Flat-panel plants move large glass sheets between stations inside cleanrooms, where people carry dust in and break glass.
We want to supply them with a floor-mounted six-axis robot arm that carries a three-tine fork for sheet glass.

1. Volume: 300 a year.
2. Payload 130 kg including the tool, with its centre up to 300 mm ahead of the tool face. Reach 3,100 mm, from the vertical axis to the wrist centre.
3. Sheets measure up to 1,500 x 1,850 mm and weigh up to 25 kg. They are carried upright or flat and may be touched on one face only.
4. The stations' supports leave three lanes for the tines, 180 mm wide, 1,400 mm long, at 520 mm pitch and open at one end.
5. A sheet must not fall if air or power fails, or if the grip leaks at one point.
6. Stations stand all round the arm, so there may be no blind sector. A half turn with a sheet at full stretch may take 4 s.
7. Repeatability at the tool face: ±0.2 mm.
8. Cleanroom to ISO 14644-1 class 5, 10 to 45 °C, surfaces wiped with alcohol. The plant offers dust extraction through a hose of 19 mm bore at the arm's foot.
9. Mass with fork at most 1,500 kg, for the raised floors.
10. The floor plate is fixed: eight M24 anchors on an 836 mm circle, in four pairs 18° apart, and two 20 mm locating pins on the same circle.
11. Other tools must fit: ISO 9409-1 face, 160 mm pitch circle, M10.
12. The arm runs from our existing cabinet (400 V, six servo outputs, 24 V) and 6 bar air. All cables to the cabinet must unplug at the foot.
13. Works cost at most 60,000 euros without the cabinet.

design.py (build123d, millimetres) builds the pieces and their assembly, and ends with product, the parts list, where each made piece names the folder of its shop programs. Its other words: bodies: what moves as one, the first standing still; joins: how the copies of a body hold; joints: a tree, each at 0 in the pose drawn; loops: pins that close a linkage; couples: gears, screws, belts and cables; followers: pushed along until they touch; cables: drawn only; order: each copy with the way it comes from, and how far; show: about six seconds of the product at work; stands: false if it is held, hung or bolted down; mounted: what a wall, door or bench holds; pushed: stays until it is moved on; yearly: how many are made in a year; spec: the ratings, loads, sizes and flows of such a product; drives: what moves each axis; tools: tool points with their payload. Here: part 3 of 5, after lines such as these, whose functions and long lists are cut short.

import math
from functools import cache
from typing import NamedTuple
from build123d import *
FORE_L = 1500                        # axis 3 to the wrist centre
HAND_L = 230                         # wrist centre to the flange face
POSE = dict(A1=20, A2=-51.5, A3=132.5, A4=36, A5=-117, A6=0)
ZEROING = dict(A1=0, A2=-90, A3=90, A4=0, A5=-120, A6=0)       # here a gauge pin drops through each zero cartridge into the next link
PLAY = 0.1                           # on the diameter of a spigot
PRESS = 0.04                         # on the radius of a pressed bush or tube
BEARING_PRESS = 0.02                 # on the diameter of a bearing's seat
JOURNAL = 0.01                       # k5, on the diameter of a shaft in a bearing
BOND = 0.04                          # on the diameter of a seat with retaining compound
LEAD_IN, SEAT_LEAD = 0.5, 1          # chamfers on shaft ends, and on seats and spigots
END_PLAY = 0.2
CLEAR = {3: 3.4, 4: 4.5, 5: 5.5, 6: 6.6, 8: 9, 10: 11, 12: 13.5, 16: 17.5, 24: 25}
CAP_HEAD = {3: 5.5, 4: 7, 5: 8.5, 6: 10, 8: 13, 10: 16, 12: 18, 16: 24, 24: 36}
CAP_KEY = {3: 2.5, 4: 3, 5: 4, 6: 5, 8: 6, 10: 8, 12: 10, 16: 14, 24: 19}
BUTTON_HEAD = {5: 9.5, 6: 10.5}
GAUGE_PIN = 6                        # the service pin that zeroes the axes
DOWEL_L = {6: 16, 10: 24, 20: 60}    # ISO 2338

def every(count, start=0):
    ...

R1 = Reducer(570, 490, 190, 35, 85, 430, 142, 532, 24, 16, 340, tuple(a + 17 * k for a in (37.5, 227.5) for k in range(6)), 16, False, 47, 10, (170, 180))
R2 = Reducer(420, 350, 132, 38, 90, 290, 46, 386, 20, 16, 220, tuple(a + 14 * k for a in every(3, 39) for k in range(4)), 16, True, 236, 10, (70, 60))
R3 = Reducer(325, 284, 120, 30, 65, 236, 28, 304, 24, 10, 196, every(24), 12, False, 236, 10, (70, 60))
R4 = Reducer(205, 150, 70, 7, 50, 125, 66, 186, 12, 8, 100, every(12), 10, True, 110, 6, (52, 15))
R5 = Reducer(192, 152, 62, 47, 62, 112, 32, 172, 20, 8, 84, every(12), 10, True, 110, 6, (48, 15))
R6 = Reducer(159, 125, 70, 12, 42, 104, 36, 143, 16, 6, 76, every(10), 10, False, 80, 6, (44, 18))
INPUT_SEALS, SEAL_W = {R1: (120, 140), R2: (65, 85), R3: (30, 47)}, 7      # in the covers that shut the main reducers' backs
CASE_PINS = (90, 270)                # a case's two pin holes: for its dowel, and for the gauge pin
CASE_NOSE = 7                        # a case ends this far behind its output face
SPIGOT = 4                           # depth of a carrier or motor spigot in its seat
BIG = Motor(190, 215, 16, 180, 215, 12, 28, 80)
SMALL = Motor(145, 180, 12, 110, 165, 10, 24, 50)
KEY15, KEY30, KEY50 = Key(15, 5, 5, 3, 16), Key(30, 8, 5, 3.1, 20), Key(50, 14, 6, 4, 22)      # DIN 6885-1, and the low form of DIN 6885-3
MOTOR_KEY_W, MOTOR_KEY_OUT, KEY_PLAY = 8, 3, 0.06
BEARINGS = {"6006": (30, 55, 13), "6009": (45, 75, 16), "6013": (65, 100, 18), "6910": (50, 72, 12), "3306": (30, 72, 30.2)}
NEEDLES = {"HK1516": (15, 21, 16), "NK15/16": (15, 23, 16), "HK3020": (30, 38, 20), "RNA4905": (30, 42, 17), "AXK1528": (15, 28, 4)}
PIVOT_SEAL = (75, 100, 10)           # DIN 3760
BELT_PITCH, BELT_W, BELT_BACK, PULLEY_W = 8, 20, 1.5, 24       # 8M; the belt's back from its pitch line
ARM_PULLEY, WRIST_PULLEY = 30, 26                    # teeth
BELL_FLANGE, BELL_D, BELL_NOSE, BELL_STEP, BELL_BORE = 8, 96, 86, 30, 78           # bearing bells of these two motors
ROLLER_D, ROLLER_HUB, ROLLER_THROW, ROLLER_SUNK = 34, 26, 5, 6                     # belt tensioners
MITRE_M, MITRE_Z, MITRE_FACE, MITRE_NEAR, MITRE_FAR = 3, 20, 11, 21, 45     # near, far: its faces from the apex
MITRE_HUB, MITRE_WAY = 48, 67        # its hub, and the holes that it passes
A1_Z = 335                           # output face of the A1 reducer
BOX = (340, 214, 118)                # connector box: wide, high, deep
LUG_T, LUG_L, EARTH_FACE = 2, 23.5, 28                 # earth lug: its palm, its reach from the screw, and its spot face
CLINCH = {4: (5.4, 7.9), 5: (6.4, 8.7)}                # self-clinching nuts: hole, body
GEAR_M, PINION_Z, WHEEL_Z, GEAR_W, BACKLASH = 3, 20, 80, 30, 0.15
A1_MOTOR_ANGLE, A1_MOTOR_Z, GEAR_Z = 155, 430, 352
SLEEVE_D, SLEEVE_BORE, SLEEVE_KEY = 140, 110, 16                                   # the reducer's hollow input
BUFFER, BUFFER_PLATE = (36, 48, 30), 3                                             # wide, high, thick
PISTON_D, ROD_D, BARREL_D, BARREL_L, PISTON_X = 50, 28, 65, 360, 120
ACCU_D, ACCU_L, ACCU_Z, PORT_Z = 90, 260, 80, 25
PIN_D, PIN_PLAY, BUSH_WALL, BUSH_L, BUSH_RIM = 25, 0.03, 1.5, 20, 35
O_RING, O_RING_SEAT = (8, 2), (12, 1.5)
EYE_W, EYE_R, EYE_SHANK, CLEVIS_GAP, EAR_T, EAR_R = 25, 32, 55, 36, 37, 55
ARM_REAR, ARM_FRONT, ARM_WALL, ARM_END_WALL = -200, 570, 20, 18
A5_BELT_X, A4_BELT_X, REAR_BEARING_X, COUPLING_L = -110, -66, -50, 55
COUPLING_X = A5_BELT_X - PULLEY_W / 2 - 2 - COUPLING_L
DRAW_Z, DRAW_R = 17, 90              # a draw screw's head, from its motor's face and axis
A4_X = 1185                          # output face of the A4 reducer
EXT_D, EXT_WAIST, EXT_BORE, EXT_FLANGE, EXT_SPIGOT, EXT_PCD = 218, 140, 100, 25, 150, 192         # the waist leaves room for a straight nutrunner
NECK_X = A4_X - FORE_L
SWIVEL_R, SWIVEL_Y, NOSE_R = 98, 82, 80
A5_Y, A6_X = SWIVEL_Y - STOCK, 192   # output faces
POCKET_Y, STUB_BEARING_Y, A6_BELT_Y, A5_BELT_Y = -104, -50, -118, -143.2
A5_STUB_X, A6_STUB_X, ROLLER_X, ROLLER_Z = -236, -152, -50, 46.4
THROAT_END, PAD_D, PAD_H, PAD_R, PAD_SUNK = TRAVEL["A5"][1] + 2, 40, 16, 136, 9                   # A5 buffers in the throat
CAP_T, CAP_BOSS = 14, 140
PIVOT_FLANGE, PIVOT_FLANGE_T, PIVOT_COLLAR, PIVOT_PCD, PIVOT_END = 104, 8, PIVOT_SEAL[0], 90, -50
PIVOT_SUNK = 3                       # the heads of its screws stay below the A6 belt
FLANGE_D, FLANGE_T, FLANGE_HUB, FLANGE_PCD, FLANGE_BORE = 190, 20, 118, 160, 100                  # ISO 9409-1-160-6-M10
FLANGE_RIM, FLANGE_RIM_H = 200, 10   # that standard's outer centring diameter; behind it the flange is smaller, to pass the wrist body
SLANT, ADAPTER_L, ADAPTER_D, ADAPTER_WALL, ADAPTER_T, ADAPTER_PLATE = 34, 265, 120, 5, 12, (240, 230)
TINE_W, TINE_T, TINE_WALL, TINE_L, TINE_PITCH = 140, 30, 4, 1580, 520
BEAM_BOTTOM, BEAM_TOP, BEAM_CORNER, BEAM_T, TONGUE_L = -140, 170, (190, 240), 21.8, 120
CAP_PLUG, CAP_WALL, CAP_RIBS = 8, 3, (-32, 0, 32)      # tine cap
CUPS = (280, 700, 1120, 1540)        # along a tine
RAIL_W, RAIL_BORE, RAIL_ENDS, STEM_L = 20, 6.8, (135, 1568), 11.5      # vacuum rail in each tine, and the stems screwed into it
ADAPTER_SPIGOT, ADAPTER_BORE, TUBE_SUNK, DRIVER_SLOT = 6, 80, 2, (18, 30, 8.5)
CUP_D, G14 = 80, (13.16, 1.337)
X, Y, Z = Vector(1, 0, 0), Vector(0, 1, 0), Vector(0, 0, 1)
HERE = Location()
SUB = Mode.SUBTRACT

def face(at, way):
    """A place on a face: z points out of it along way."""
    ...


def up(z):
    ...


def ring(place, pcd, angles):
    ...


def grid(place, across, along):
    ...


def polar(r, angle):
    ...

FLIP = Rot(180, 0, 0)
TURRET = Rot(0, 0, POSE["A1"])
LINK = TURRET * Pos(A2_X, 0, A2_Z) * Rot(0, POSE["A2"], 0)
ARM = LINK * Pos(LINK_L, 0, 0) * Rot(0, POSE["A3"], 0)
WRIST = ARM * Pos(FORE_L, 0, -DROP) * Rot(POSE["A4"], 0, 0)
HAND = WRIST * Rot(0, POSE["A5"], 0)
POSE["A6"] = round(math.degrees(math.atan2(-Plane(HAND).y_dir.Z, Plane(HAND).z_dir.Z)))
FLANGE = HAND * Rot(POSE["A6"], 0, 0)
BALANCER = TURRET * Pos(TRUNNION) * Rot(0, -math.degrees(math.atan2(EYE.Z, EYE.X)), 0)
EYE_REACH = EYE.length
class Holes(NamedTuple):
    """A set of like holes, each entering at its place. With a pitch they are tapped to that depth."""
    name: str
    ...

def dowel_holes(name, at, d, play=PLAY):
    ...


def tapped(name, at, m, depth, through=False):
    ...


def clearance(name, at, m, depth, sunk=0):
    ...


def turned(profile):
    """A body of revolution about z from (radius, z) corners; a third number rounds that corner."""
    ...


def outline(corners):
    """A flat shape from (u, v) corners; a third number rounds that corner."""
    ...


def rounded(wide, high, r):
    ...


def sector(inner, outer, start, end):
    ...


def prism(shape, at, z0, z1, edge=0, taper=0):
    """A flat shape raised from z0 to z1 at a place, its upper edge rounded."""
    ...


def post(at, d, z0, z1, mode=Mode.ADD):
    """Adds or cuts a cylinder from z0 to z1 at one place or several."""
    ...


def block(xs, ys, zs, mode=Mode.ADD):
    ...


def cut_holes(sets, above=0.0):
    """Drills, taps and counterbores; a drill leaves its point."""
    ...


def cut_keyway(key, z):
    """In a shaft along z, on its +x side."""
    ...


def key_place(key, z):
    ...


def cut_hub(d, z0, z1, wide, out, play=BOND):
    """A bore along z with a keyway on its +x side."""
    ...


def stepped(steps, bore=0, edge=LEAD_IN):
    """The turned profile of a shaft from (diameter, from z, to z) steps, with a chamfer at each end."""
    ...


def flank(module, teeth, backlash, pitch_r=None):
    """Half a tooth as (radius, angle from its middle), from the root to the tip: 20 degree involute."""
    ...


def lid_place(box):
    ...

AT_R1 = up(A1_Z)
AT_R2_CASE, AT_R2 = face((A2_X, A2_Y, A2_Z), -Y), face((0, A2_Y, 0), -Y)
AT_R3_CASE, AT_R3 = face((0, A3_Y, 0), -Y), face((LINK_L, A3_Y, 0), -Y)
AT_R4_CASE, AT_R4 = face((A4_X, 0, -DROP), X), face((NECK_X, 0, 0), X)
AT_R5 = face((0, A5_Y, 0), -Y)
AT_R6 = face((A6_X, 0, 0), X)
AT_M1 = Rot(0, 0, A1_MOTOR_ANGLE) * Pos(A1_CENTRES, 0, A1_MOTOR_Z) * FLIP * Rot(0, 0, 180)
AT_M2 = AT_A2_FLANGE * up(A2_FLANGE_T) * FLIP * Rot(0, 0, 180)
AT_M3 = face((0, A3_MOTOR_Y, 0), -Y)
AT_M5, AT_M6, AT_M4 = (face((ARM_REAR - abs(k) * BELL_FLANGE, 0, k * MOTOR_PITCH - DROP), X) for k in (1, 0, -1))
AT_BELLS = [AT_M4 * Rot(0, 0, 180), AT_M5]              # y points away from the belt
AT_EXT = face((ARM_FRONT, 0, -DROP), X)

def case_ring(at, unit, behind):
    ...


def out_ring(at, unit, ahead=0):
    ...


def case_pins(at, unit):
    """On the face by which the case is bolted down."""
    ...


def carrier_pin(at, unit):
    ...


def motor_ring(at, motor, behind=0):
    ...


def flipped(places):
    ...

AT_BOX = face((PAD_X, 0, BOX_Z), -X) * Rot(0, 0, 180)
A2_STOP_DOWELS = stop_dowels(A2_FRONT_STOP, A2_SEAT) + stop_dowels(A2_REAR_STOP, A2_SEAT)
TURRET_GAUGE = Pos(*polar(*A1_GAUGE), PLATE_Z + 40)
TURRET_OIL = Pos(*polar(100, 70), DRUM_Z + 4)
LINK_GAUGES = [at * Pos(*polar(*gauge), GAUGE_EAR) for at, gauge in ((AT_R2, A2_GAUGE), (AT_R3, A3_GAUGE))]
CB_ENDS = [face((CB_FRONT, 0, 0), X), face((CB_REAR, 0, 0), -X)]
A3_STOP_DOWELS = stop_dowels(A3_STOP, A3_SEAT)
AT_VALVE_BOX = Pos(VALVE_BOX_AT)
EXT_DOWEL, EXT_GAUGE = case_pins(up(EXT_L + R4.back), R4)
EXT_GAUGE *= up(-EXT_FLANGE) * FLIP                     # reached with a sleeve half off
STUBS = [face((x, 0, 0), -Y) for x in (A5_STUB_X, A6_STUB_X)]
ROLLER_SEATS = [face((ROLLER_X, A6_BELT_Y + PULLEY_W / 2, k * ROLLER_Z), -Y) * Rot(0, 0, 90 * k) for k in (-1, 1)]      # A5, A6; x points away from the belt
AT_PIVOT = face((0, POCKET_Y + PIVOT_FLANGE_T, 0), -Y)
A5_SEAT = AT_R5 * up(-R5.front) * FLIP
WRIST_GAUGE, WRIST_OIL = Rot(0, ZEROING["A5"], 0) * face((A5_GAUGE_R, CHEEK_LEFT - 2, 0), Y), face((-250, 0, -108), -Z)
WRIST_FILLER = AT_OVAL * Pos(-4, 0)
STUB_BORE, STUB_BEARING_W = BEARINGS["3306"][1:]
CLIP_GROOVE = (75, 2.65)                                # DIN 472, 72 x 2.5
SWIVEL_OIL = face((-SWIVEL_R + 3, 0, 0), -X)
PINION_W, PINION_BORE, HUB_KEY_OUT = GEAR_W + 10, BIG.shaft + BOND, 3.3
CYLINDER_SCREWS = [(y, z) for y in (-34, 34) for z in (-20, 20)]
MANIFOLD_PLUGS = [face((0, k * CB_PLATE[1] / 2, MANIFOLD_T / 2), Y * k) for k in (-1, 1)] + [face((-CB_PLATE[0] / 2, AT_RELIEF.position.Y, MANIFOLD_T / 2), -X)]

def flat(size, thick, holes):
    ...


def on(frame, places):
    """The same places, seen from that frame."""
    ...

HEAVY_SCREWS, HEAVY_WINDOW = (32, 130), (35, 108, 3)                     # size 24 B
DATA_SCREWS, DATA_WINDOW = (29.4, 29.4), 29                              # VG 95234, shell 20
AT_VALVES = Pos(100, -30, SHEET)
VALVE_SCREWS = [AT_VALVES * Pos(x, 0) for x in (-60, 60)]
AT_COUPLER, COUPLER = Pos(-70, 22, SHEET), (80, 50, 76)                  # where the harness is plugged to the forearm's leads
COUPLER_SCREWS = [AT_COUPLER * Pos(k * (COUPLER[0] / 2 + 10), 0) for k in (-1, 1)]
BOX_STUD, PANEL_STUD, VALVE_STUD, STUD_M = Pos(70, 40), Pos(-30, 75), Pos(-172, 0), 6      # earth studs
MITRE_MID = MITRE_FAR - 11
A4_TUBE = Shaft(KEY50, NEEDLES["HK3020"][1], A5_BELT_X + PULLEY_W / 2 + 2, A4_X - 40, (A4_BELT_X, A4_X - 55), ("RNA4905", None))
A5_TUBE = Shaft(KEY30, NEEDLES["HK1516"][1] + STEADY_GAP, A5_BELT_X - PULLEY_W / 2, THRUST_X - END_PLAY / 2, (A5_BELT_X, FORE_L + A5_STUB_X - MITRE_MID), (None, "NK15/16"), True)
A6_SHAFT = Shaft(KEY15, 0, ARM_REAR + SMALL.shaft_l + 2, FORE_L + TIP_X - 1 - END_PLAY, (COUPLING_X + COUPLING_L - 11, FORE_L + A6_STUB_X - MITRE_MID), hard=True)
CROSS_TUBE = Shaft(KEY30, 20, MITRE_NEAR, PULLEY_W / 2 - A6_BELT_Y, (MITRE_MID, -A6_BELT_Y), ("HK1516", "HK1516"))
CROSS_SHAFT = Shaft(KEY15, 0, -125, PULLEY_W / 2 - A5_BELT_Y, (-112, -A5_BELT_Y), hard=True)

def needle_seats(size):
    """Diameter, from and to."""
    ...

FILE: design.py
def belt_z(belt_x):
    """A belt's middle, from the face of its motor."""
    return belt_x - ARM_REAR + BELL_FLANGE


def bell_bearing_z(belt_x):
    return belt_z(belt_x) - PULLEY_W / 2 - 3 - BEARINGS["6009"][2]


def pulley_shaft_profile(belt_x):
    journal, seat = bell_bearing_z(belt_x), belt_z(belt_x) - PULLEY_W / 2
    return stepped([(52, SPIGOT + 2, journal), (BEARINGS["6009"][0] + JOURNAL, journal, seat), (KEY30.shaft, seat, seat + PULLEY_W)])


SOCKET_R, SOCKET_END = (SMALL.shaft + BOND) / 2, SMALL.shaft_l + 6
SOCKET = [(0, SPIGOT + 2), (SOCKET_R + LEAD_IN, SPIGOT + 2), (SOCKET_R, SPIGOT + 2 + LEAD_IN), (SOCKET_R, SOCKET_END), (0, SOCKET_END)]
RUN_OUT = [Holes("run-out of the keyway", [face((26, 0, SMALL.shaft_l), X)], 10, 18)]


def pulley_shaft(belt_x):
    """It lengthens a motor's shaft to its belt."""
    with BuildPart() as part:
        add(turned(pulley_shaft_profile(belt_x)))
        add(turned(SOCKET), mode=SUB)
        block((0, SMALL.shaft / 2 + HUB_KEY_OUT), (-MOTOR_KEY_W / 2, MOTOR_KEY_W / 2), (0, SMALL.shaft_l), SUB)
        cut_holes(RUN_OUT)
        cut_keyway(KEY30, belt_z(belt_x))
    return part.part


def make_a4_pulley_shaft():
    return pulley_shaft(A4_BELT_X)


def make_a5_pulley_shaft():
    return pulley_shaft(A5_BELT_X)


BELL_SQUARE = (SMALL.square, SMALL.square, 19)
BELL_HOLES = [Holes("motor screws", motor_ring(HERE, SMALL), CLEAR[SMALL.m], BELL_FLANGE), tapped("draw screw", [face((0, BELL_D / 2, DRAW_Z), Y)], 6, (BELL_D - BELL_BORE) / 2 + 1, through=True)]


def bell_profile(belt_x):
    """Its outside from the nose to the flange, and its bore from the motor to the nose."""
    start, seat, spigot = bell_bearing_z(belt_x) - 2, (BEARINGS["6009"][1] - BEARING_PRESS) / 2, (SMALL.spigot + PLAY / 2) / 2
    end, nose = start + BEARINGS["6009"][2] + 3, BELL_NOSE / 2
    outside = [(nose - 1, end), (nose, end - 1), (nose, BELL_STEP), (BELL_D / 2, BELL_STEP - 5), (BELL_D / 2, BELL_FLANGE), (0.71 * SMALL.square, BELL_FLANGE)]
    inside = [(spigot + SEAT_LEAD, 0), (spigot, SEAT_LEAD), (spigot, SPIGOT + END_PLAY), (BELL_BORE / 2, SPIGOT + END_PLAY), (BELL_BORE / 2, start - 3), (seat, start),
              (seat, end - 1), (seat + 1, end)]
    return outside, inside


def bell(belt_x):
    """It slides with its motor, and its bearing takes the belt's pull beside the pulley."""
    outside, inside = bell_profile(belt_x)
    with BuildPart() as part:
        add(turned([*outside, (outside[-1][0], 0), *inside]))
        add(prism(rounded(*BELL_SQUARE), HERE, 0, outside[0][1]), mode=Mode.INTERSECT)
        cut_holes(BELL_HOLES)
    return part.part


def make_a4_bearing_bell():
    return bell(A4_BELT_X)


def make_a5_bearing_bell():
    return bell(A5_BELT_X)


# Bore, diameter and length. The first three carry a mitre gear's thrust to its bearing.
STUB_SPACER, CROSS_SPACER = (30.1, 38, -STUB_BEARING_Y - MITRE_FAR), (30.1, 36, -PIVOT_END - MITRE_FAR)
TUBE_SPACER, ROLLER_SPACER = (30.1, 38, round(A5_STUB_X - MITRE_FAR - NECK_X - STUB_BEARING_W, 1)), (8.5, 18, round(A6_BELT_Y - A5_BELT_Y))


def make_stub_spacer():
    return sleeve(*STUB_SPACER)


def make_cross_spacer():
    return sleeve(*CROSS_SPACER)


def make_tube_spacer():
    return sleeve(*TUBE_SPACER)


def make_tensioner_spacer():
    return sleeve(*ROLLER_SPACER)


PIVOT_TIP, PIVOT_SHOULDER = POCKET_Y + PIVOT_FLANGE_T - PIVOT_END, POCKET_Y + PIVOT_FLANGE_T + SWIVEL_Y - PIVOT_SEAL[2]
PIVOT_OUTSIDE = stepped([(BEARINGS["6013"][0] + JOURNAL, PIVOT_TIP, PIVOT_SHOULDER), (PIVOT_COLLAR, PIVOT_SHOULDER + SEAT_LEAD, 0), (PIVOT_FLANGE, 0, PIVOT_FLANGE_T)])[1:-1]
PIVOT_OUTSIDE.insert(3, (PIVOT_COLLAR / 2 - SEAT_LEAD, PIVOT_SHOULDER))                 # a lead-in for the seal's lip
PIVOT_SEAT, PIVOT_SEAT_W = BEARINGS["6006"][1] - BEARING_PRESS, BEARINGS["6006"][2]
PIVOT_INSIDE = [(d / 2, z) for d, *zs in ((PIVOT_SEAT, PIVOT_FLANGE_T, PIVOT_FLANGE_T - PIVOT_SEAT_W), (49, PIVOT_FLANGE_T - PIVOT_SEAT_W, PIVOT_TIP + PIVOT_SEAT_W),
                                          (PIVOT_SEAT, PIVOT_TIP + PIVOT_SEAT_W, PIVOT_TIP)) for z in zs]
PIVOT_HOLES = [clearance("wrist body", ring(up(PIVOT_FLANGE_T), PIVOT_PCD, every(6)), 5, PIVOT_FLANGE_T, PIVOT_SUNK)]


def make_pivot_pin():
    with BuildPart() as part:
        add(turned(PIVOT_OUTSIDE + PIVOT_INSIDE))
        cut_holes(PIVOT_HOLES)
    return part.part


AT_CAP = A5_SEAT * up(R5.back - R5.front)
CAP_RING_T, CAP_SUNK = CAP_T - 2, 6
WRIST_CAP = [(0, 2), (R5.carrier / 2 + 3, 2), (R5.carrier / 2 + 3, 0), (R5.d / 2, 0), (R5.d / 2, CAP_RING_T - 1), (R5.d / 2 - 1, CAP_RING_T),
             (CAP_BOSS / 2 + 3, CAP_RING_T), (CAP_BOSS / 2, CAP_T + 1), (0, CAP_T + 1)]
CAP_SCREWS = case_ring(up(CAP_RING_T), R5, 0)
CAP_HOLES = [clearance("wrist body", CAP_SCREWS, R5.case_m, CAP_RING_T, CAP_SUNK), tapped("puller holes", ring(up(CAP_T + 1), 100, every(4, 45)), 6, 6)]


def make_wrist_cap():
    with BuildPart() as part:
        add(turned(WRIST_CAP))
        cut_holes(CAP_HOLES)
    return part.part


FLANGE_L, FLANGE_BORE_H, FLANGE_SUNK = HAND_L - A6_X, 8, 11
TOOL_FLANGE = [(0, 0), ((R6.carrier + PLAY) / 2, 0), ((R6.carrier + PLAY) / 2, -SPIGOT),
               *stepped([(FLANGE_HUB, -SPIGOT, FLANGE_L - FLANGE_T), (FLANGE_D, FLANGE_L - FLANGE_T, FLANGE_L - FLANGE_RIM_H),
                         (FLANGE_RIM, FLANGE_L - FLANGE_RIM_H, FLANGE_L)], edge=1)[1:-1],
               (FLANGE_BORE / 2, FLANGE_L), (FLANGE_BORE / 2, FLANGE_L - FLANGE_BORE_H), (0, FLANGE_L - FLANGE_BORE_H)]
A6_ZERO = Pos(*polar(R6.case_pcd / 2, CASE_PINS[1] - ZEROING["A6"]))
FLANGE_GAUGE = A6_ZERO * up(FLANGE_L - FLANGE_T) * FLIP                  # the gauge pin comes through the adapter and goes into the reducer's case
TOOL_SCREWS, TOOL_DOWEL = ring(HERE, FLANGE_PCD, every(6)), ring(HERE, FLANGE_PCD, [90])[0]
FLANGE_HOLES = [
    clearance("A6 carrier", out_ring(HERE, R6, FLANGE_L - FLANGE_BORE_H), R6.out_m, FLANGE_L - FLANGE_BORE_H, FLANGE_SUNK),
    tapped("tool", [up(FLANGE_L) * p for p in TOOL_SCREWS], 10, FLANGE_T, through=True),
    Holes("dowel", [up(FLANGE_L) * TOOL_DOWEL], 10, FLANGE_T, reamed=True),
    dowel_holes("carrier dowel", [carrier_pin(HERE, R6) * FLIP], R6.dowel),
    tapped("zero cartridge", [A6_ZERO * up(FLANGE_L)], 12, FLANGE_T, through=True)]


def make_tool_flange():
    with BuildPart() as part:
        add(turned(TOOL_FLANGE))
        cut_holes(FLANGE_HOLES)
    return part.part


# ================================================================ fork
ADAPTER_END = ADAPTER_L - ADAPTER_T / math.cos(math.radians(SLANT))
ADAPTER_SCREWS = grid(HERE, ADAPTER_PLATE[0] - 44, ADAPTER_PLATE[1] - 40)
BEAM_DOWELS = [Pos(k * (ADAPTER_PLATE[0] / 2 - 20), k * 45) for k in (-1, 1)]
ADAPTER_FLANGE = [*stepped([(FLANGE_BORE - PLAY / 2, -ADAPTER_SPIGOT, 0), (FLANGE_D, 0, ADAPTER_T)], ADAPTER_BORE, SEAT_LEAD)[:-1],
                  (ADAPTER_D / 2 + 0.2, ADAPTER_T), (ADAPTER_D / 2 + 0.2, ADAPTER_T - TUBE_SUNK), (ADAPTER_BORE / 2, ADAPTER_T - TUBE_SUNK)]
ADAPTER_HOLES = [clearance("tool screws", [up(ADAPTER_T) * p for p in TOOL_SCREWS], 10, ADAPTER_T), Holes("gauge pin", [A6_ZERO * up(ADAPTER_T)], GAUGE_PIN + 1, ADAPTER_T)]
DOWEL_HOLE = [Holes("dowel", [TOOL_DOWEL * FLIP], 10 + PLAY, ADAPTER_T, reamed=True)]
PLATE_DOWEL_HOLES = [Holes("dowels", [up(ADAPTER_T) * p for p in BEAM_DOWELS], 10.03, ADAPTER_T, reamed=True)]


def make_adapter_flange():
    with BuildPart() as part:
        add(turned(ADAPTER_FLANGE))
        cut_holes(ADAPTER_HOLES + DOWEL_HOLE)
    return part.part


def make_adapter_tube():
    with BuildPart() as part:
        post(HERE, ADAPTER_D, ADAPTER_T - TUBE_SUNK, ADAPTER_L + ADAPTER_D)
        post(HERE, ADAPTER_D - 2 * ADAPTER_WALL, 0, ADAPTER_L + ADAPTER_D, SUB)
        split(bisect_by=Plane(up(ADAPTER_END) * Rot(SLANT, 0, 0)), keep=Keep.BOTTOM)
    return part.part


# The tool screws and their driver pass through slots in the plate.
DRIVER_SLOTS = [Pos(p.position.X, (p.position.Y - ADAPTER_T / 2 * math.sin(math.radians(SLANT))) / math.cos(math.radians(SLANT))) for p in TOOL_SCREWS]
ADAPTER_PLATE_CUT = (*ADAPTER_PLATE, 20), ADAPTER_T, [(ADAPTER_SCREWS, CLEAR[12]), ([HERE], 60), (DRIVER_SLOTS, DRIVER_SLOT)]


def make_adapter_plate():
    with BuildPart() as part:
        add(flat(*ADAPTER_PLATE_CUT))
        cut_holes(PLATE_DOWEL_HOLES)
    return part.part


TINE_XS = (-TINE_PITCH, 0, TINE_PITCH)
TONGUE_W = TINE_W - 2 * TINE_WALL - 0.4

TINE_PLACES = [Pos(x, BEAM_TOP, BEAM_T / 2) for x in TINE_XS]            # a tine runs along y from its place
TINE_SCREWS = [face((x, y, -TINE_T / 2), -Z) for x in (-40, 40) for y in (30, TONGUE_L - 25)]
CUP_PLACES = [Pos(0, y, TINE_T / 2) for y in CUPS]
TINE_INLET = face((0, TONGUE_L + 40, -TINE_T / 2), -Z)
AT_DISTRIBUTOR = face((-230, 128, 0), -Z)
DISTRIBUTOR_SCREWS = [AT_DISTRIBUTOR * Pos(x, 0) for x in (-45, 45)]
BEAM_POCKET, BEAM_POCKET_DEEP, BEAM_POCKETS = (230, 130, 16), 15, [(k * 265, -40) for k in (-1, 1)]
BEAM_HOLES = [
    tapped("adapter", [p * FLIP for p in ADAPTER_SCREWS], 12, BEAM_T, through=True),
    tapped("tines", [t * p * up(-(TINE_T - BEAM_T) / 2) for t in TINE_PLACES for p in TINE_SCREWS], 8, BEAM_T, through=True),
    dowel_holes("dowels", flipped(BEAM_DOWELS), 10, -BEARING_PRESS),
    tapped("distributor", DISTRIBUTOR_SCREWS, 5, 12)]
TINE_HOLES = [
    clearance("tongue", TINE_SCREWS, 8, TINE_WALL),
    Holes("cups and inlet", [*CUP_PLACES, TINE_INLET], 13.5, TINE_WALL)]
RAIL_PLUGS = [face((0, y, 0), Y * k) for y, k in zip(RAIL_ENDS, (-1, 1))]
RAIL_HOLES = [Holes("cups and inlet", [p * up((BEAM_T - TINE_T) / 2) for p in (*CUP_PLACES, TINE_INLET)], G14[0], 8.5, G14[1]), tapped("plugs", RAIL_PLUGS, 8, 11)]


def beam_corners():
    half, (run, rise), tip, root = TINE_PITCH + TONGUE_W / 2, BEAM_CORNER, BEAM_TOP + TONGUE_L, BEAM_TOP - 12
    tongues = [c for x in TINE_XS[::-1] for c in ((x + TONGUE_W / 2, root, 12), (x + TONGUE_W / 2, tip, 6), (x - TONGUE_W / 2, tip, 6), (x - TONGUE_W / 2, root, 12))]
    return [(run - half, BEAM_BOTTOM, 60), (half - run, BEAM_BOTTOM, 60), (half, BEAM_BOTTOM + rise, 60), *tongues[1:-1], (-half, BEAM_BOTTOM + rise, 60)]


def make_fork_beam():
    with BuildPart() as part:
        add(prism(outline(beam_corners()), HERE, 0, BEAM_T))
        add([prism(rounded(*BEAM_POCKET), Pos(x, y), BEAM_T - BEAM_POCKET_DEEP, BEAM_T) for x, y in BEAM_POCKETS], mode=SUB)
        cut_holes(BEAM_HOLES)
    return part.part


def make_tine():
    with BuildPart() as part:
        block((-TINE_W / 2, TINE_W / 2), (0, TINE_L), (-TINE_T / 2, TINE_T / 2))
        block((TINE_WALL - TINE_W / 2, TINE_W / 2 - TINE_WALL), (0, TINE_L), (TINE_WALL - TINE_T / 2, TINE_T / 2 - TINE_WALL), SUB)
        cut_holes(TINE_HOLES)
    return part.part


def make_vacuum_rail():
    with BuildPart() as part:
        block((-RAIL_W / 2, RAIL_W / 2), RAIL_ENDS, (-BEAM_T / 2, BEAM_T / 2))
        post(face((0, 0, 0), Y), RAIL_BORE, *RAIL_ENDS, SUB)
        cut_holes(RAIL_HOLES)
    return part.part


def make_tine_cap():
    """A soft, hollow, ribbed tip; its z runs along the tine."""
    across, plug = face((0, 0, 0), -Y), BEAM_T / 2
    with BuildPart() as room:
        post(across, TONGUE_W - 2 * CAP_WALL, CAP_WALL - plug, plug - CAP_WALL)
        block((CAP_WALL - TONGUE_W / 2, TONGUE_W / 2 - CAP_WALL), (CAP_WALL - plug, plug - CAP_WALL), (-CAP_PLUG, 0))
        for x in CAP_RIBS:
            block((x - CAP_WALL / 2, x + CAP_WALL / 2), (-plug, plug), (-TINE_W, TINE_W), SUB)
    with BuildPart() as part:
        post(across, TINE_W, -TINE_T / 2, TINE_T / 2)
        block((-TINE_W, TINE_W), (-TINE_T, TINE_T), (-TINE_W, 0), SUB)
        block((-TONGUE_W / 2, TONGUE_W / 2), (-plug, plug), (-CAP_PLUG, 0))
        add(room.part, mode=SUB)
    return part.part

# ================================================================ bought: fasteners
def hex_socket(across, z0, z1):
    with BuildSketch() as shape:
        RegularPolygon(across / 2, 6, major_radius=False)
    add(prism(shape.sketch, HERE, z0, z1), mode=SUB)


@cache
def make_cap_screw(m, length):       # ISO 4762
    r = CAP_HEAD[m] / 2
    with BuildPart() as part:
        add(turned([(0, -length), (m / 2 - 0.6, -length), (m / 2, 0.6 - length), (m / 2, 0), (r, 0), (r, 0.9 * m), (r - 0.1 * m, m), (0, m)]))
        hex_socket(CAP_KEY[m], 0.45 * m, m)
    return part.part


@cache
def make_button_screw(m, length):    # ISO 7380
    r, high = BUTTON_HEAD[m] / 2, 0.55 * m
    with BuildPart() as part:
        add(turned([(0, -length), (m / 2 - 0.6, -length), (m / 2, 0.6 - length), (m / 2, 0), (r, 0), (r, 0.15 * high), (0.8 * r, 0.65 * high), (0.45 * r, high), (0, high)]))
        hex_socket(CAP_KEY[m] - 1, 0.3 * high, high)
    return part.part


def hexagon(across, z0, z1):
    with BuildSketch() as shape:
        RegularPolygon(across / 2, 6, major_radius=False)
    add(prism(shape.sketch, HERE, z0, z1))


@cache
def make_clinch_nut(m):              # its body stands on the sheet's back, z = 0
    hole, body = CLINCH[m]
    return turned([(m / 2, -0.9), (hole / 2, -0.9), (hole / 2, 0), (body / 2, 0), (body / 2, 2), (m / 2, 2)])


@cache
def make_buffer_plate():
    return flat((*BUFFER[:2], 3), BUFFER_PLATE, [(HERE, CLEAR[8])])


@cache
def make_buffer_rubber():
    with BuildPart() as part:
        with BuildSketch(Plane.XY.offset(BUFFER_PLATE)):
            RectangleRounded(*BUFFER[:2], 5)
        extrude(amount=BUFFER[2] - BUFFER_PLATE, taper=5)
        post(HERE, CAP_HEAD[8] + 1, 0, BUFFER[2], SUB)
    return part.part


@cache
def make_a5_buffer():
    return turned([(0, 0), (PAD_D / 2, 0), (PAD_D / 2 - 1, PAD_H, 2), (0, PAD_H)])


@cache
def make_earth_lug(m):               # 16 mm2; the wire leaves along x
    with BuildPart() as part:
        post(HERE, 13, 0, LUG_T)
        block((0, 14), (-6.5, 6.5), (0, LUG_T))
        post(face((0, 0, 3.75), X), 7.4, 12.5, LUG_L)
        post(face((0, 0, 3.75), X), 5.5, 14, LUG_L, SUB)
        post(HERE, m + 0.4, 0, LUG_T, SUB)
    return part.part


@cache
def make_earth_stud():               # self-clinching
    return turned([(0, 0), (STUD_M / 2, 0), (STUD_M / 2, 15.4), (STUD_M / 2 - 0.6, 16), (0, 16)])


@cache
def make_nut(m):                     # ISO 4032
    across, high = {6: (10, 5.2), 10: (16, 8.4)}[m]
    with BuildPart() as part:
        hexagon(across, 0, high)
        post(HERE, m, 0, high, SUB)
    return part.part


@cache
def sleeve(bore, d, length):
    return turned([(bore / 2, 0), (d / 2, 0), (d / 2, length), (bore / 2, length)])


def needle_bearing(name):            # ring, needles and seals as one piece
    bore, d, wide = NEEDLES[name]
    return sleeve(bore + 0.04, d, wide)


def make_tip_bearing():
    """A drawn cup whose closed end lies on z = 0."""
    bore, d, wide = NEEDLES["HK1516"]
    return turned([(0, 0), (d / 2, 0), (d / 2, LEAD_IN - wide), (d / 2 - LEAD_IN, -wide), (bore / 2 + 0.02, -wide), (bore / 2 + 0.02, -1), (0, -1)])


def make_pivot_seal():
    r, rim, wide = PIVOT_SEAL[0] / 2, PIVOT_SEAL[1] / 2, PIVOT_SEAL[2]
    return turned([(r + 1, 0), (rim, 0), (rim, wide), (rim - 2.5, wide), (rim - 2.5, 2.5), (r + 4, 2.5), (r + 4, wide - 2), (r, wide - 2), (r, wide - 4)])


@cache
def make_dowel(d):                   # ISO 2338
    return turned(stepped([(d, 0, DOWEL_L[d])], edge=d / 10))


def half_sunk(d):
    return up(-DOWEL_L[d] / 2)


@cache
def make_screw_plug():               # M16 x 1.5 for an ISO 9974 port
    with BuildPart() as part:
        add(turned([(0, -12), (8, -12), (8, 0), (11, 0), (11, 5), (0, 5)]))
        hex_socket(8, -2.5, 5)
    return part.part


@cache
def make_key(key):
    with BuildSketch() as shape:
        SlotOverall(key.long, key.wide, rotation=90)
    return prism(shape.sketch, HERE, 0, key.high)


@cache
def make_circlip():                  # DIN 472, 72 x 2.5
    return prism(sector(32.5, CLIP_GROOVE[0] / 2, 12, 348), HERE, 0, 2.5)


def bearing_ring(name, outer):
    bore, d, wide = BEARINGS[name]
    race = bore + 0.32 * (d - bore)
    return sleeve(race + 0.1, d, wide) if outer else sleeve(bore, race, wide)


# ================================================================ bought: reducers
THROUGH_SUNK = {R2: 24, R4: 18, R5: 18}
MAIN_REDUCERS = (R1, R2, R3)


def stages(unit):
    """Depths behind the output face: end of the output flange, of each disc's room, and of the holding flange."""
    return round(0.27 * unit.length), round(0.43 * unit.length), round(0.59 * unit.length), round(0.82 * unit.length)


def crank_circle(unit):
    return round((unit.carrier + unit.bore) / 4)


def crank_d(unit):
    return round(0.14 * (unit.carrier - unit.bore))


def sun_r(unit):
    """The input gears of A2 and A3 pass through their seals."""
    return (INPUT_SEALS[unit][0] - 1) / 2 if unit is R3 else max(round(0.38 * crank_circle(unit)), unit.bore / 2 + 8)


def race_d(unit):
    return unit.carrier + round(0.07 * unit.d)


def cover_d(unit):
    return unit.carrier - 22


def grip(unit):
    """The length of carrier under the head of a through screw."""
    return (stages(unit)[3] if unit in MAIN_REDUCERS else unit.length) - THROUGH_SUNK[unit]


def posts(unit, room=0):
    return [sector(unit.bore / 2 + 14 - room, unit.carrier / 2 - 12 + room, a - 28 - room, a + 28 + room) for a in every(3, 60)]


def reducer_case(unit):
    r, spigot, race = unit.carrier / 2, unit.pilot / 2, race_d(unit) / 2
    first, _, last, end = stages(unit)
    if unit in MAIN_REDUCERS:
        inside = [(cover_d(unit) / 2, -unit.length), (cover_d(unit) / 2, SEAL_W - unit.length), (race, SEAL_W - unit.length),
                  (race, -last), (r + 8, -last), (r + 8, -first), (race, -first), (race, -CASE_NOSE)]
    else:
        inside = [(r + 0.05, -unit.length), (r + 0.05, -CASE_NOSE - SEAL_W), (race, -CASE_NOSE - SEAL_W), (race, -CASE_NOSE)]
    nose = [(spigot - SEAT_LEAD, -CASE_NOSE), (spigot, -CASE_NOSE - SEAT_LEAD), (spigot, -unit.front)] * (unit.front > CASE_NOSE)
    tail = [(spigot, -unit.back), (spigot, SEAT_LEAD - unit.length), (spigot - SEAT_LEAD, -unit.length)] * (unit.length > unit.back)
    with BuildPart() as part:
        add(turned([*nose, (unit.d / 2, -unit.front), (unit.d / 2, -unit.back), *tail, *inside]))
        for place, d in zip(ring(HERE, unit.case_pcd, CASE_PINS), (unit.dowel - BEARING_PRESS, GAUGE_PIN + (unit is not R6))):
            post(place, d, -unit.back, -unit.front, SUB)
        if unit is R4:
            post(case_ring(HERE, unit, unit.back), unit.case_m, 0, 20, SUB)
        else:
            post(case_ring(HERE, unit, unit.back), CLEAR[unit.case_m], 0, unit.back - unit.front, SUB)
    return part.part


def reducer_carrier(unit):
    first, _, last, end = stages(unit)
    with BuildPart() as part:
        if unit in MAIN_REDUCERS:
            add(turned(stepped([(unit.carrier, -first, 0)], edge=SEAT_LEAD)))
            post(HERE, unit.carrier, -end, -last)
            add([prism(p, HERE, -last, -first) for p in posts(unit)])
            post(ring(HERE, 2 * crank_circle(unit), every(3)), crank_d(unit), -end, -first + 12, SUB)
            post(HERE, unit.bore, -end, 0 if unit is R1 else -12, SUB)
        else:
            add(turned(stepped([(unit.carrier, -unit.length, 0)])))
            post(HERE, unit.bore, -unit.length, {R4: -15, R5: 0, R6: -8}[unit], SUB)
        if unit is R6:                # the ring that keeps its input in
            add(sleeve(unit.bore - 4, unit.bore + 2, 4 - END_PLAY).moved(up(-unit.length)))
        if unit is R4:                # its face keeps the neck bearing's outer ring in
            post(HERE, 58, -15, 0, SUB)
        post(carrier_pin(HERE, unit), unit.dowel - BEARING_PRESS, -DOWEL_L[unit.dowel] / 2, 0, SUB)
        if unit.through:
            post(out_ring(HERE, unit), CLEAR[unit.out_m], -unit.length, 0, SUB)
            post(out_ring(HERE, unit), CAP_HEAD[unit.out_m] + 1, -unit.length, -grip(unit), SUB)
        else:
            post(out_ring(HERE, unit), unit.out_m, -2 * unit.out_m, 0, SUB)
    return part.part


def reducer_seal(unit):
    return sleeve(unit.carrier, race_d(unit), SEAL_W)


def reducer_cover(unit):
    return sleeve(INPUT_SEALS[unit][1], cover_d(unit), SEAL_W)


def input_seal(unit):
    return sleeve(*INPUT_SEALS[unit], SEAL_W)


def gears_z(unit):
    """The back of the input gears."""
    return SEAL_W + 2 - unit.length


@cache
def reducer_bearing(unit):
    return sleeve(unit.carrier + 0.1, race_d(unit), stages(unit)[0] - CASE_NOSE - 8)


def bearing_places(unit):
    first, _, last, _ = stages(unit)
    return [up(-first), up(-last) * FLIP]


@cache
def reducer_disc(unit):
    first, middle, _, _ = stages(unit)
    with BuildPart() as part:
        post(Pos(1.5, 0), unit.carrier + 12, 1, middle - first - 1.5)
        post(HERE, unit.bore + 4, 0, middle, SUB)
        post(ring(HERE, 2 * crank_circle(unit), every(3)), crank_d(unit), 0, middle, SUB)
        add([prism(p, HERE, 0, middle) for p in posts(unit, 3)], mode=SUB)
    return part.part


def disc_places(unit):
    _, middle, last, _ = stages(unit)
    return [up(-middle), up(-last) * Rot(0, 0, 120)]


@cache
def reducer_crank(unit):
    first, _, _, end = stages(unit)
    gear = 2 * (crank_circle(unit) - sun_r(unit)) - 1
    return turned(stepped([(gear, gears_z(unit), -end - 3), (crank_d(unit), -end - 3, 12 - first)]))


def crank_places(unit):
    return ring(HERE, 2 * crank_circle(unit), every(3))


def motor_input(unit, motor_face):
    """The input gear of A2 or A3, with a keyed socket for the motor that stands that far behind the output face."""
    end, tip = stages(unit)[3], BIG.shaft_l - motor_face
    neck = [(INPUT_SEALS[unit][0], tip + 6, gears_z(unit))] if tip + 6 < -unit.length else []
    with BuildPart() as part:
        add(turned(stepped([(max(45, INPUT_SEALS[unit][0]), 8 - motor_face, min(tip + 6, gears_z(unit))), *neck, (2 * sun_r(unit), gears_z(unit), -end - 3), (unit.bore - 0.1, -end - 3, 24 - end)])))
        cut_hub(BIG.shaft, -motor_face, tip + 1, MOTOR_KEY_W, HUB_KEY_OUT)
    return part.part


def make_a1_reducer_input():
    seat, sun = GEAR_Z - A1_Z, -stages(R1)[3] - END_PLAY
    with BuildPart() as part:
        add(turned(stepped([(INPUT_SEALS[R1][0], -R1.length, gears_z(R1)), (2 * sun_r(R1), gears_z(R1), sun),
                            (R1.bore - 0.1, sun, END_PLAY), (SLEEVE_D + 12, END_PLAY, seat), (SLEEVE_D - BOND, seat, seat + GEAR_W + 2)], SLEEVE_BORE)))
        block((SLEEVE_D / 2 - 4, SLEEVE_D / 2 + 3), ((KEY_PLAY - SLEEVE_KEY) / 2, (SLEEVE_KEY - KEY_PLAY) / 2), (seat, seat + GEAR_W))
    return part.part


def key_out(key):
    return key.high - key.sunk + 0.2


def make_a4_reducer_input():
    with BuildPart() as part:
        add(turned(stepped([(R4.bore - 0.1, -R4.length, -16)], KEY30.shaft + 6)))
        cut_hub(KEY50.shaft, -R4.length, A4_TUBE.end - A4_X, KEY50.wide, key_out(KEY50))
    return part.part


def make_a5_reducer_input():
    with BuildPart() as part:
        post(HERE, R5.bore - 0.1, 2 - R5.length, -8)
        cut_hub(KEY15.shaft, A5_Y + CROSS_SHAFT.start, 0, KEY15.wide, key_out(KEY15))
    return part.part


def make_a6_reducer_input():
    near, far = MITRE_NEAR - A6_X, MITRE_FAR - A6_X
    with BuildPart() as part:
        add(turned(stepped([(KEY30.shaft, near, far), (36, far, -R6.length - 1), (R6.bore - 4.1, -R6.length - 1, 4 - R6.length), (R6.bore - 0.1, 4 - R6.length, -8.1)])))
        add(make_key(KEY30).moved(key_place(KEY30, MITRE_MID - A6_X)))
    return part.part


# ================================================================ bought: servomotors
def along(motor, *shares):
    return [-round(motor.length * s) for s in shares]


def motor_room(motor):
    return round(0.84 * motor.square)


def sockets(motor):
    """The ends of the keyed power and resolver plugs."""
    return [face((motor.square / 2 + 26, k * 0.14 * motor.square, along(motor, 0.85)[0] - 4), X) for k in (-1, 1)]


@cache
def motor_case(motor):
    s, corners = motor.square, ring(HERE, motor.pcd, every(4, 45))
    shield, pack, rear, cap, lid, back = along(motor, 0.12, 0.5, 0.76, 0.85, 0.96, 1)
    with BuildSketch() as barrel:
        RectangleRounded(s - 4, s - 4, 8)
        with PolarLocations(motor.pcd / 2 + 22, 4, 45):
            RectangleRounded(44 + CAP_HEAD[motor.m] + 8, 44, 10, mode=SUB)
    with BuildSketch() as seam:
        Rectangle(s, s)
        Rectangle(s - 7, s - 7, mode=SUB)
    with BuildPart() as part:
        add(prism(rounded(s, s, 0.13 * s), HERE, -motor.flange, 0))
        add(prism(barrel.sketch, HERE, lid, -motor.flange))
        post(HERE, 0.6 * s, back, lid)
        add(turned(stepped([(motor.spigot, -1, SPIGOT)])))
        add([prism(seam.sketch, HERE, z - 1, z + 1) for z in (shield - 6, rear)], mode=SUB)       # the end shields' seams
        post(ring(HERE, 0.8 * s, every(4, 45)), 10, lid - 4, lid)                                # the heads of its lid's screws
        for socket, d in zip(sockets(motor), (28, 22)):
            post(socket, d, -30, 0)
        post(corners, CLEAR[motor.m], -motor.flange, 0, SUB)
        post(HERE, motor_room(motor), rear, shield, SUB)                 # inside
        post(HERE, 0.5 * s, lid + 2, cap, SUB)
        post(HERE, 2 * motor.shaft + 6, cap, -4, SUB)
        post(HERE, motor.shaft + 3, -4, SPIGOT, SUB)
    return part.part


@cache
def motor_stator(motor):
    z1, z0 = along(motor, 0.15, 0.58)
    return turned([(0.25 * motor.square + 0.8, z0), (motor_room(motor) / 2, z0), (motor_room(motor) / 2, z1), (0.25 * motor.square + 0.8, z1)])


@cache
def motor_rotor(motor):
    z1, z0, tail = along(motor, 0.18, 0.55, 0.94)
    with BuildPart() as part:
        add(turned(stepped([(motor.shaft + 2, tail, z0), (0.5 * motor.square, z0, z1), (motor.shaft + 2, z1, 0), (motor.shaft, 0, motor.shaft_l)])))
        block((0, motor.shaft / 2 + MOTOR_KEY_OUT), ((KEY_PLAY - MOTOR_KEY_W) / 2, (MOTOR_KEY_W - KEY_PLAY) / 2), (motor.shaft_l - 30, motor.shaft_l - 3))
    return part.part


def motor_bearing(motor):
    return sleeve(motor.shaft + 2.1, 2 * motor.shaft + 6, 15)


def motor_bearing_places(motor):
    return [up(-19), up(along(motor, 0.85)[0])]


def motor_brake(motor):
    z1, z0 = along(motor, 0.61, 0.76)
    return sleeve(motor.shaft + 3, round(0.63 * motor.square), z1 - z0)


def motor_resolver(motor):
    return sleeve(motor.shaft + 3, 0.5 * motor.square, 14)


def brake_place(motor):
    return up(along(motor, 0.76)[0])


def resolver_place(motor):
    return up(along(motor, 0.85)[0] - 15)


# ================================================================ bought: wrist gearing
def pitch_r(teeth):
    return teeth * BELT_PITCH / (2 * math.pi)


@cache
def make_pulley(teeth, key, flanged=True, first=0):
    """Centred on its belt, with a groove at the angle first. One pulley of each pair has no flanges, so that the belt can be slid on."""
    r, half = pitch_r(teeth) - 0.69, PULLEY_W / 2
    with BuildSketch() as rim:
        Polygon(*[polar(at, a + math.degrees(side / r)) for a in every(teeth, first) for at, side in ((r, -2.7), (r - 3.5, -1.9), (r - 3.5, 1.9), (r, 2.7))], align=None)
    with BuildPart() as part:
        add(prism(rim.sketch, HERE, flanged - half, half - flanged))
        if flanged:
            post([up(-half), up(half - 1)], 2 * r + 7, 0, 1)
        cut_hub(key.shaft, -half, half, key.wide, key_out(key))
    return part.part


@cache
def make_tensioner_hub():
    """Turning it about its screw swings the roller into the belt's back."""
    with BuildPart() as part:
        post(Pos(ROLLER_THROW, 0), ROLLER_HUB, 0, PULLEY_W)
        post(HERE, 8.4, 0, PULLEY_W, SUB)
        post(HERE, CAP_HEAD[8] + 1, PULLEY_W - ROLLER_SUNK, PULLEY_W, SUB)
    return part.part


@cache
def make_belt(teeth, centres):
    """Round two equal pulleys, at the origin and at x = centres."""
    r, count = pitch_r(teeth), teeth + round(2 * centres / BELT_PITCH)

    def point(s, out):
        s, turn = s % (count * BELT_PITCH), math.pi * r
        side, s = (1, s) if s < centres + turn else (-1, s - centres - turn)
        x, y = (s, r + out) if s < centres else (centres + (r + out) * math.sin((s - centres) / r), (r + out) * math.cos((s - centres) / r))
        return (x, y) if side > 0 else (centres - x, -y)

    with BuildSketch() as band:
        with Locations((centres / 2, 0)):
            SlotCenterToCenter(centres, 2 * (r + BELT_BACK))
        Polygon(*[point(k * BELT_PITCH + s, out) for k in range(count) for s, out in ((-2.5, -0.6), (-1.6, -4), (1.6, -4), (2.5, -0.6))][::-1], align=None, mode=SUB)
    return prism(band.sketch, HERE, -BELT_W / 2, BELT_W / 2)


@cache
def make_mitre_gear(key):
    """Straight mitre gear with its apex at the origin and its hub toward +z."""
    r, s = MITRE_M * MITRE_Z / 2, math.sqrt(0.5)
    cone, back = r / s, r / s                                            # cone distance, and the radius on the back cone
    side = flank(MITRE_M, 2 * back / MITRE_M, 0.25, back)
    toe = 1 - MITRE_FACE / cone

    def spot(at, angle, share):
        return Vector(*polar(at * s * share, angle / s), (r - (at - back) * s) * share)

    (root, foot), sunk = side[0], side[0][0] - 1
    corners = [(sunk, -foot), *[(at, -a) for at, a in side[1::2]], *[(at, a) for at, a in side[1::2]][::-1], (sunk, foot)]
    rims = [[spot(at, a, share) for at, a in corners] for share in (toe, 1)]
    flats = [[p * (share * cone / (p.X * s + p.Z * s)) for p in rim] for rim, share in zip(rims, (toe, 1))]
    tooth = Solid.make_loft([Wire.make_polygon(rim) for rim in flats], ruled=True)
    heel, tip = spot(root, 0, 1), spot(root, 0, toe)
    with BuildPart() as part:
        add(turned([(0, tip.Z), (tip.X, tip.Z), (heel.X, heel.Z), (MITRE_HUB / 2, heel.Z + 3), (MITRE_HUB / 2, MITRE_FAR), (0, MITRE_FAR)]))
        add([tooth.moved(Rot(0, 0, a)) for a in every(MITRE_Z)])
        cut_hub(key.shaft, 0, MITRE_FAR, key.wide, key_out(key))
    return part.part


def make_coupling():
    """The A6 shaft is located in the wrist, and slides on its key here as the arm warms."""
    step = ARM_REAR + SMALL.shaft_l + 1 - COUPLING_X
    with BuildPart() as part:
        post(HERE, 40, 0, COUPLING_L)
        cut_hub(SMALL.shaft, 0, step, MOTOR_KEY_W, HUB_KEY_OUT)
        cut_hub(KEY15.shaft, step, COUPLING_L, KEY15.wide, key_out(KEY15))
    return part.part


# ================================================================ bought: counterbalance
def make_cylinder_barrel():
    with BuildPart() as part:
        post(HERE, BARREL_D, -BARREL_L, 0)
        add(prism(rounded(88, BARREL_D + 3, 8), HERE, -30, 0))
        post(HERE, PISTON_D, 8 - BARREL_L, -30, SUB)
        post(HERE, ROD_D + 0.1, -30, 0, SUB)
        post([Pos(0, k * PORT_Z) for k in (-1, 1)], 6, -36, 0, SUB)
        post([Pos(y, z) for y, z in CYLINDER_SCREWS], 8, -18, 0, SUB)
    return part.part


ROD_END = round(EYE_REACH - EYE_SHANK - PISTON_X)


def make_cylinder_rod():
    """From the back of the piston."""
    return turned(stepped([(PISTON_D - 0.1, 0, 30), (ROD_D, 30, ROD_END), (20, ROD_END, ROD_END + 20)]))


def make_rod_eye():
    """Its pin lies along z; the shank points to -x."""
    with BuildPart() as part:
        post(HERE, 2 * EYE_R, -EYE_W / 2, EYE_W / 2)
        post(face((0, 0, 0), -X), EYE_W + 3, EYE_R - 10, EYE_REACH - PISTON_X - ROD_END)
        post(HERE, PIN_D + 0.02, -EYE_W, EYE_W, SUB)
        post(face((0, 0, 0), -X), 20, EYE_REACH - PISTON_X - ROD_END - 22, EYE_SHANK + 1, SUB)
    return part.part


@cache
def make_accumulator():
    r = ACCU_D / 2
    return turned([(4, -12), (9, -12), (9, 0), (18, 0), (18, 8), (r, 8, 25), (r, ACCU_L, 25), (0, ACCU_L), (0, ACCU_L - 8), (r - 6, ACCU_L - 8, 20), (r - 6, 16, 20), (4, 16)])


@cache
def make_trunnion_bush():
    r = PIN_D / 2 + BUSH_WALL + PRESS
    return turned([(PIN_D / 2, -BUSH_L), (r - 0.2, -BUSH_L), (r, 0.6 - BUSH_L), (r, 0), (BUSH_RIM / 2, 0), (BUSH_RIM / 2, BUSH_WALL), (PIN_D / 2, BUSH_WALL, 1.3)])


def seal_web(size):
    return round(size[0] + 0.36 * (size[1] - size[0]), 1)


def seal_ring(size):
    return sleeve(seal_web(size), *size[1:])


def seal_lip(size):
    r, web, thick, proud = size[0] / 2, seal_web(size) / 2, size[2], 0.2
    return turned([(r, 0.3 * thick), (r + 0.5, -proud), (web, 0), (web, thick), (r + 0.5, thick + proud), (r, 0.7 * thick)])


@cache
def make_o_ring():
    with BuildPart() as part:
        Torus(sum(O_RING) / 2, O_RING[1] / 2)
    return part.part


def make_filling_coupling():
    with BuildPart() as part:
        add(turned([(0, -11), (G14[0] / 2, -11), (G14[0] / 2, 0), (8, 0), (8, 14), (10, 14), (10, 36, 2), (0, 36)]))
        hexagon(19, 0, 8)
    return part.part


def make_relief_valve():
    """It opens into the housing, which catches the oil."""
    with BuildPart() as part:
        add(turned([(0, -11), (G14[0] / 2, -11), (G14[0] / 2, 0), (10, 0), (10, 48), (0, 48)]))
        hexagon(22, 0, 40)
        post(face((0, 0, 44), X), 5, -11, 11, SUB)
    return part.part


def make_pressure_gauge():
    with BuildPart() as part:
        add(turned([(0, -11), (G14[0] / 2, -11), (G14[0] / 2, 0), (10.5, 0), (10.5, 4), (20, 4), (20, 24, 2), (0, 24)]))
    return part.part


# ================================================================ bought: conduit parts, plugs and vacuum parts
CLAMP_H = {"short": 44, "tall": 80}


@cache
def make_conduit_clamp(kind):
    """Its stud points to -z; the conduit passes along x."""
    high = CLAMP_H[kind]
    with BuildPart() as part:
        post(HERE, 10, -12, 0)
        post(HERE, 28, 0, high - 20)
        post(face((0, 0, high), X), 62, -18, 18)
        block((-16, 16), (-48, 48), (high - 9, high + 9))
        post(face((0, 0, high), X), 44, -20, 20, SUB)
    return part.part


@cache
def make_grommet(hole, wall):
    return turned([(hole / 2 - 3, -wall), (hole / 2 + 0.1, -wall), (hole / 2 + 0.1, 0), (hole / 2 + 6, 0), (hole / 2 + 6, 5, 2), (hole / 2 - 3, 5)])


@cache
def make_hole_plug():
    return turned([(0, -8), (16.1, -8), (16.1, 0), (20, 0), (20, 2, 1), (0, 2)])


@cache
def make_heavy_plug():
    """Bulkhead housing and hood, size 24 B."""
    with BuildPart() as part:
        add(prism(rounded(44, 142, 4), HERE, 0, 5))
        add(prism(rounded(43, 118, 8), HERE, 5, 76, edge=10))
        add(prism(rounded(56, 60, 4), HERE, 14, 44))
        post(HERE, 36, 76, 96)
        post(grid(HERE, *HEAVY_SCREWS), CLEAR[4], 0, 5, SUB)
    return part.part


def make_data_plug():
    with BuildPart() as part:
        add(prism(rounded(38, 38, 4), HERE, 0, 5))
        add(turned([(0, 5), (12, 5), (12, 20), (14, 20), (14, 62), (10, 76), (0, 76)]))
        post(grid(HERE, *DATA_SCREWS), CLEAR[4], 0, 5, SUB)
    return part.part


def make_harness_coupler():
    long, wide, high = COUPLER
    with BuildPart() as part:
        add(prism(rounded(long + 40, 30, 4), HERE, 0, 10))
        add(prism(rounded(long, wide, 5), HERE, 0, high, edge=3))
        block((-5, 5), (-wide / 2 - 2, wide / 2 + 2), (10, high + 4))    # the lever that locks its two halves
        post(on(AT_COUPLER, COUPLER_SCREWS), CLEAR[5], 0, 10, SUB)
    return part.part


EJECTORS = (-18, 0, 18)


def make_valve_terminal():
    with BuildPart() as part:
        block((-70, 70), (-28, 28), (0, 10))
        block((-46, -20), (-27, 27), (10, 62))                           # air inlet and bus node
        for y in EJECTORS:
            block((-20, 46), (y - 8, y + 8), (10, 62))
        post(Pos(-33, 0), 24, 62, 100)                                   # exhaust filter
        post(on(AT_VALVES, VALVE_SCREWS), CLEAR[5], 0, 10, SUB)
    return part.part


def make_vacuum_distributor():
    with BuildPart() as part:
        block((-55, 55), (-20, 20), (0, 10))
        add(prism(rounded(70, 40, 4), HERE, 10, 44))
        post(on(AT_DISTRIBUTOR, DISTRIBUTOR_SCREWS), CLEAR[5], 0, 10, SUB)
    return part.part


@cache
def make_air_fitting():
    with BuildPart() as part:
        add(turned([(3, -STEM_L), (G14[0] / 2, -STEM_L), (G14[0] / 2, 0), (7, 0), (7, 22), (4, 22), (4, 6), (3, 6)]))
        hexagon(17, 0, 6)
        post(HERE, 6, -8, 7, SUB)
    return part.part


@cache
def make_rail_plug():                # ISO 4026 M8 x 8
    with BuildPart() as part:
        add(turned([(0, -8), (3.4, -8), (4, -7.4), (4, 0), (0, 0)]))
        hex_socket(4, -3.1, 0)
    return part.part


@cache
def make_suction_cup():
    r = CUP_D / 2
    with BuildPart() as part:
        add(turned([(3, -STEM_L), (G14[0] / 2, -STEM_L), (G14[0] / 2, 0), (8, 0), (8, 6), (13, 6), (14, 14), (r, 26), (r - 1, 28), (14, 20), (3, 20)]))
        hexagon(19, 0, 6)
        post(HERE, 1, -1, 7, SUB)                                        # its flow valve, shut to a bleed
    return part.part


def within(frame, places, lift=0):
    return [frame * p * up(lift) for p in places]


P_R1, P_R1_OUT = AT_R1, TURRET * AT_R1
P_R2, P_R2_OUT = TURRET * AT_R2_CASE, LINK * AT_R2
P_R3, P_R3_OUT = ARM * AT_R3_CASE, LINK * AT_R3
P_R4, P_R4_OUT = ARM * AT_R4_CASE, WRIST * AT_R4
P_R5, P_R5_OUT = WRIST * AT_R5, HAND * AT_R5
P_R6, P_R6_OUT = HAND * AT_R6, FLANGE * AT_R6
BIG_MOTORS = [TURRET * AT_M1, TURRET * AT_M2, ARM * AT_M3]
BIG_ROTORS = [BIG_MOTORS[0] * Rot(0, 0, 180 / PINION_Z), *BIG_MOTORS[1:]]
SMALL_MOTORS = within(ARM, [AT_M4, AT_M5, AT_M6])
SMALL_ROTORS = [p * Rot(0, 0, a) for p, a in zip(SMALL_MOTORS, (180 / ARM_PULLEY, 180 / ARM_PULLEY, POSE["A4"]))]
BELLS, ARM_BELTS = within(ARM, AT_BELLS), (A4_BELT_X, A5_BELT_X)
A1_WHEEL = TURRET * Rot(0, 0, A1_MOTOR_ANGLE)
SHAFTS = WRIST * face((-FORE_L, 0, 0), X)                                # z counts from axis 3
CROSS = WRIST * face((0, 0, 0), -Y)
A5_STUB, A6_STUB = (WRIST * p * Rot(0, 0, 90 + 180 / MITRE_Z) for p in STUBS)
CB_FACE = BALANCER * CB_ENDS[0]
CB_EYE = BALANCER * face((EYE_REACH, 0, 0), -Y)
PANEL = AT_BOX * lid_place(BOX)
JUNCTION = ARM * AT_VALVE_BOX
EXTENSION = ARM * AT_EXT
KEYS15 = within(SHAFTS, [key_place(KEY15, z) for z in A6_SHAFT.keys]) + within(CROSS, [key_place(KEY15, z) for z in CROSS_SHAFT.keys])
KEYS30 = [frame * key_place(KEY30, z) for frame, zs in ((SHAFTS, A5_TUBE.keys), (A5_STUB, (MITRE_MID, -A5_BELT_Y)), (A6_STUB, (MITRE_MID, -A6_BELT_Y)), (CROSS, CROSS_TUBE.keys)) for z in zs]
KEYS30 += [p * key_place(KEY30, belt_z(x)) for p, x in zip(SMALL_ROTORS, ARM_BELTS)]
KEYS50 = within(SHAFTS, [key_place(KEY50, z) for z in A4_TUBE.keys])
A6_INPUT = Rot(0, 0, 180 / MITRE_Z - POSE["A5"])                         # its gear has rolled round the one on the cross tube

MITRES = [WRIST * face((A5_STUB_X, 0, 0), -X), A5_STUB, A6_STUB, CROSS, HAND * face((0, 0, 0), X) * A6_INPUT]
TENSIONERS = [WRIST * ROLLER_SEATS[0] * up(ROLLER_SPACER[2]), WRIST * ROLLER_SEATS[1]]
ROLLERS = [p * Pos(ROLLER_THROW, 0, 1) for p in TENSIONERS]
BEARINGS_6006 = [WRIST * AT_PIVOT * up(z) for z in (PIVOT_TIP, PIVOT_FLANGE_T - PIVOT_SEAT_W)]
BEARINGS_6009 = [p * up(bell_bearing_z(x)) for p, x in zip(BELLS, ARM_BELTS)]
BEARINGS_3306 = [A5_STUB * up(-STUB_BEARING_Y), A6_STUB * up(-STUB_BEARING_Y), P_R4_OUT]
CROSS_NEEDLES = [CROSS * up(z0) for _, z0, _ in needle_seats(CROSS_TUBE)]
ZERO_CARTRIDGES = [TURRET * TURRET_GAUGE, *within(LINK, LINK_GAUGES), EXTENSION * EXT_GAUGE, WRIST * WRIST_GAUGE, P_R6_OUT * FLANGE_GAUGE]
OIL_PLUGS = [TURRET * TURRET_OIL, WRIST * WRIST_FILLER, WRIST * WRIST_OIL, HAND * SWIVEL_OIL, *within(CB_FACE, MANIFOLD_PLUGS)]
REDUCER_DOWELS = [p for unit, case, out in ((R1, P_R1, P_R1_OUT), (R2, P_R2, P_R2_OUT), (R3, P_R3, P_R3_OUT), (R4, P_R4, P_R4_OUT), (R5, P_R5, P_R5_OUT), (R6, P_R6, P_R6_OUT))
                  for p in (case_pins(case, unit)[0] * (HERE if unit is R5 else FLIP), carrier_pin(out, unit))]
STOP_DOWELS = within(TURRET, A2_STOP_DOWELS) + within(ARM, A3_STOP_DOWELS)
SLIDING_SCREWS = [p for at in SMALL_MOTORS[:2] for p in motor_ring(at, SMALL, SMALL.flange)]
A4_CASE_SCREWS = flipped(case_ring(P_R4, R4, R4.back + EXT_FLANGE))
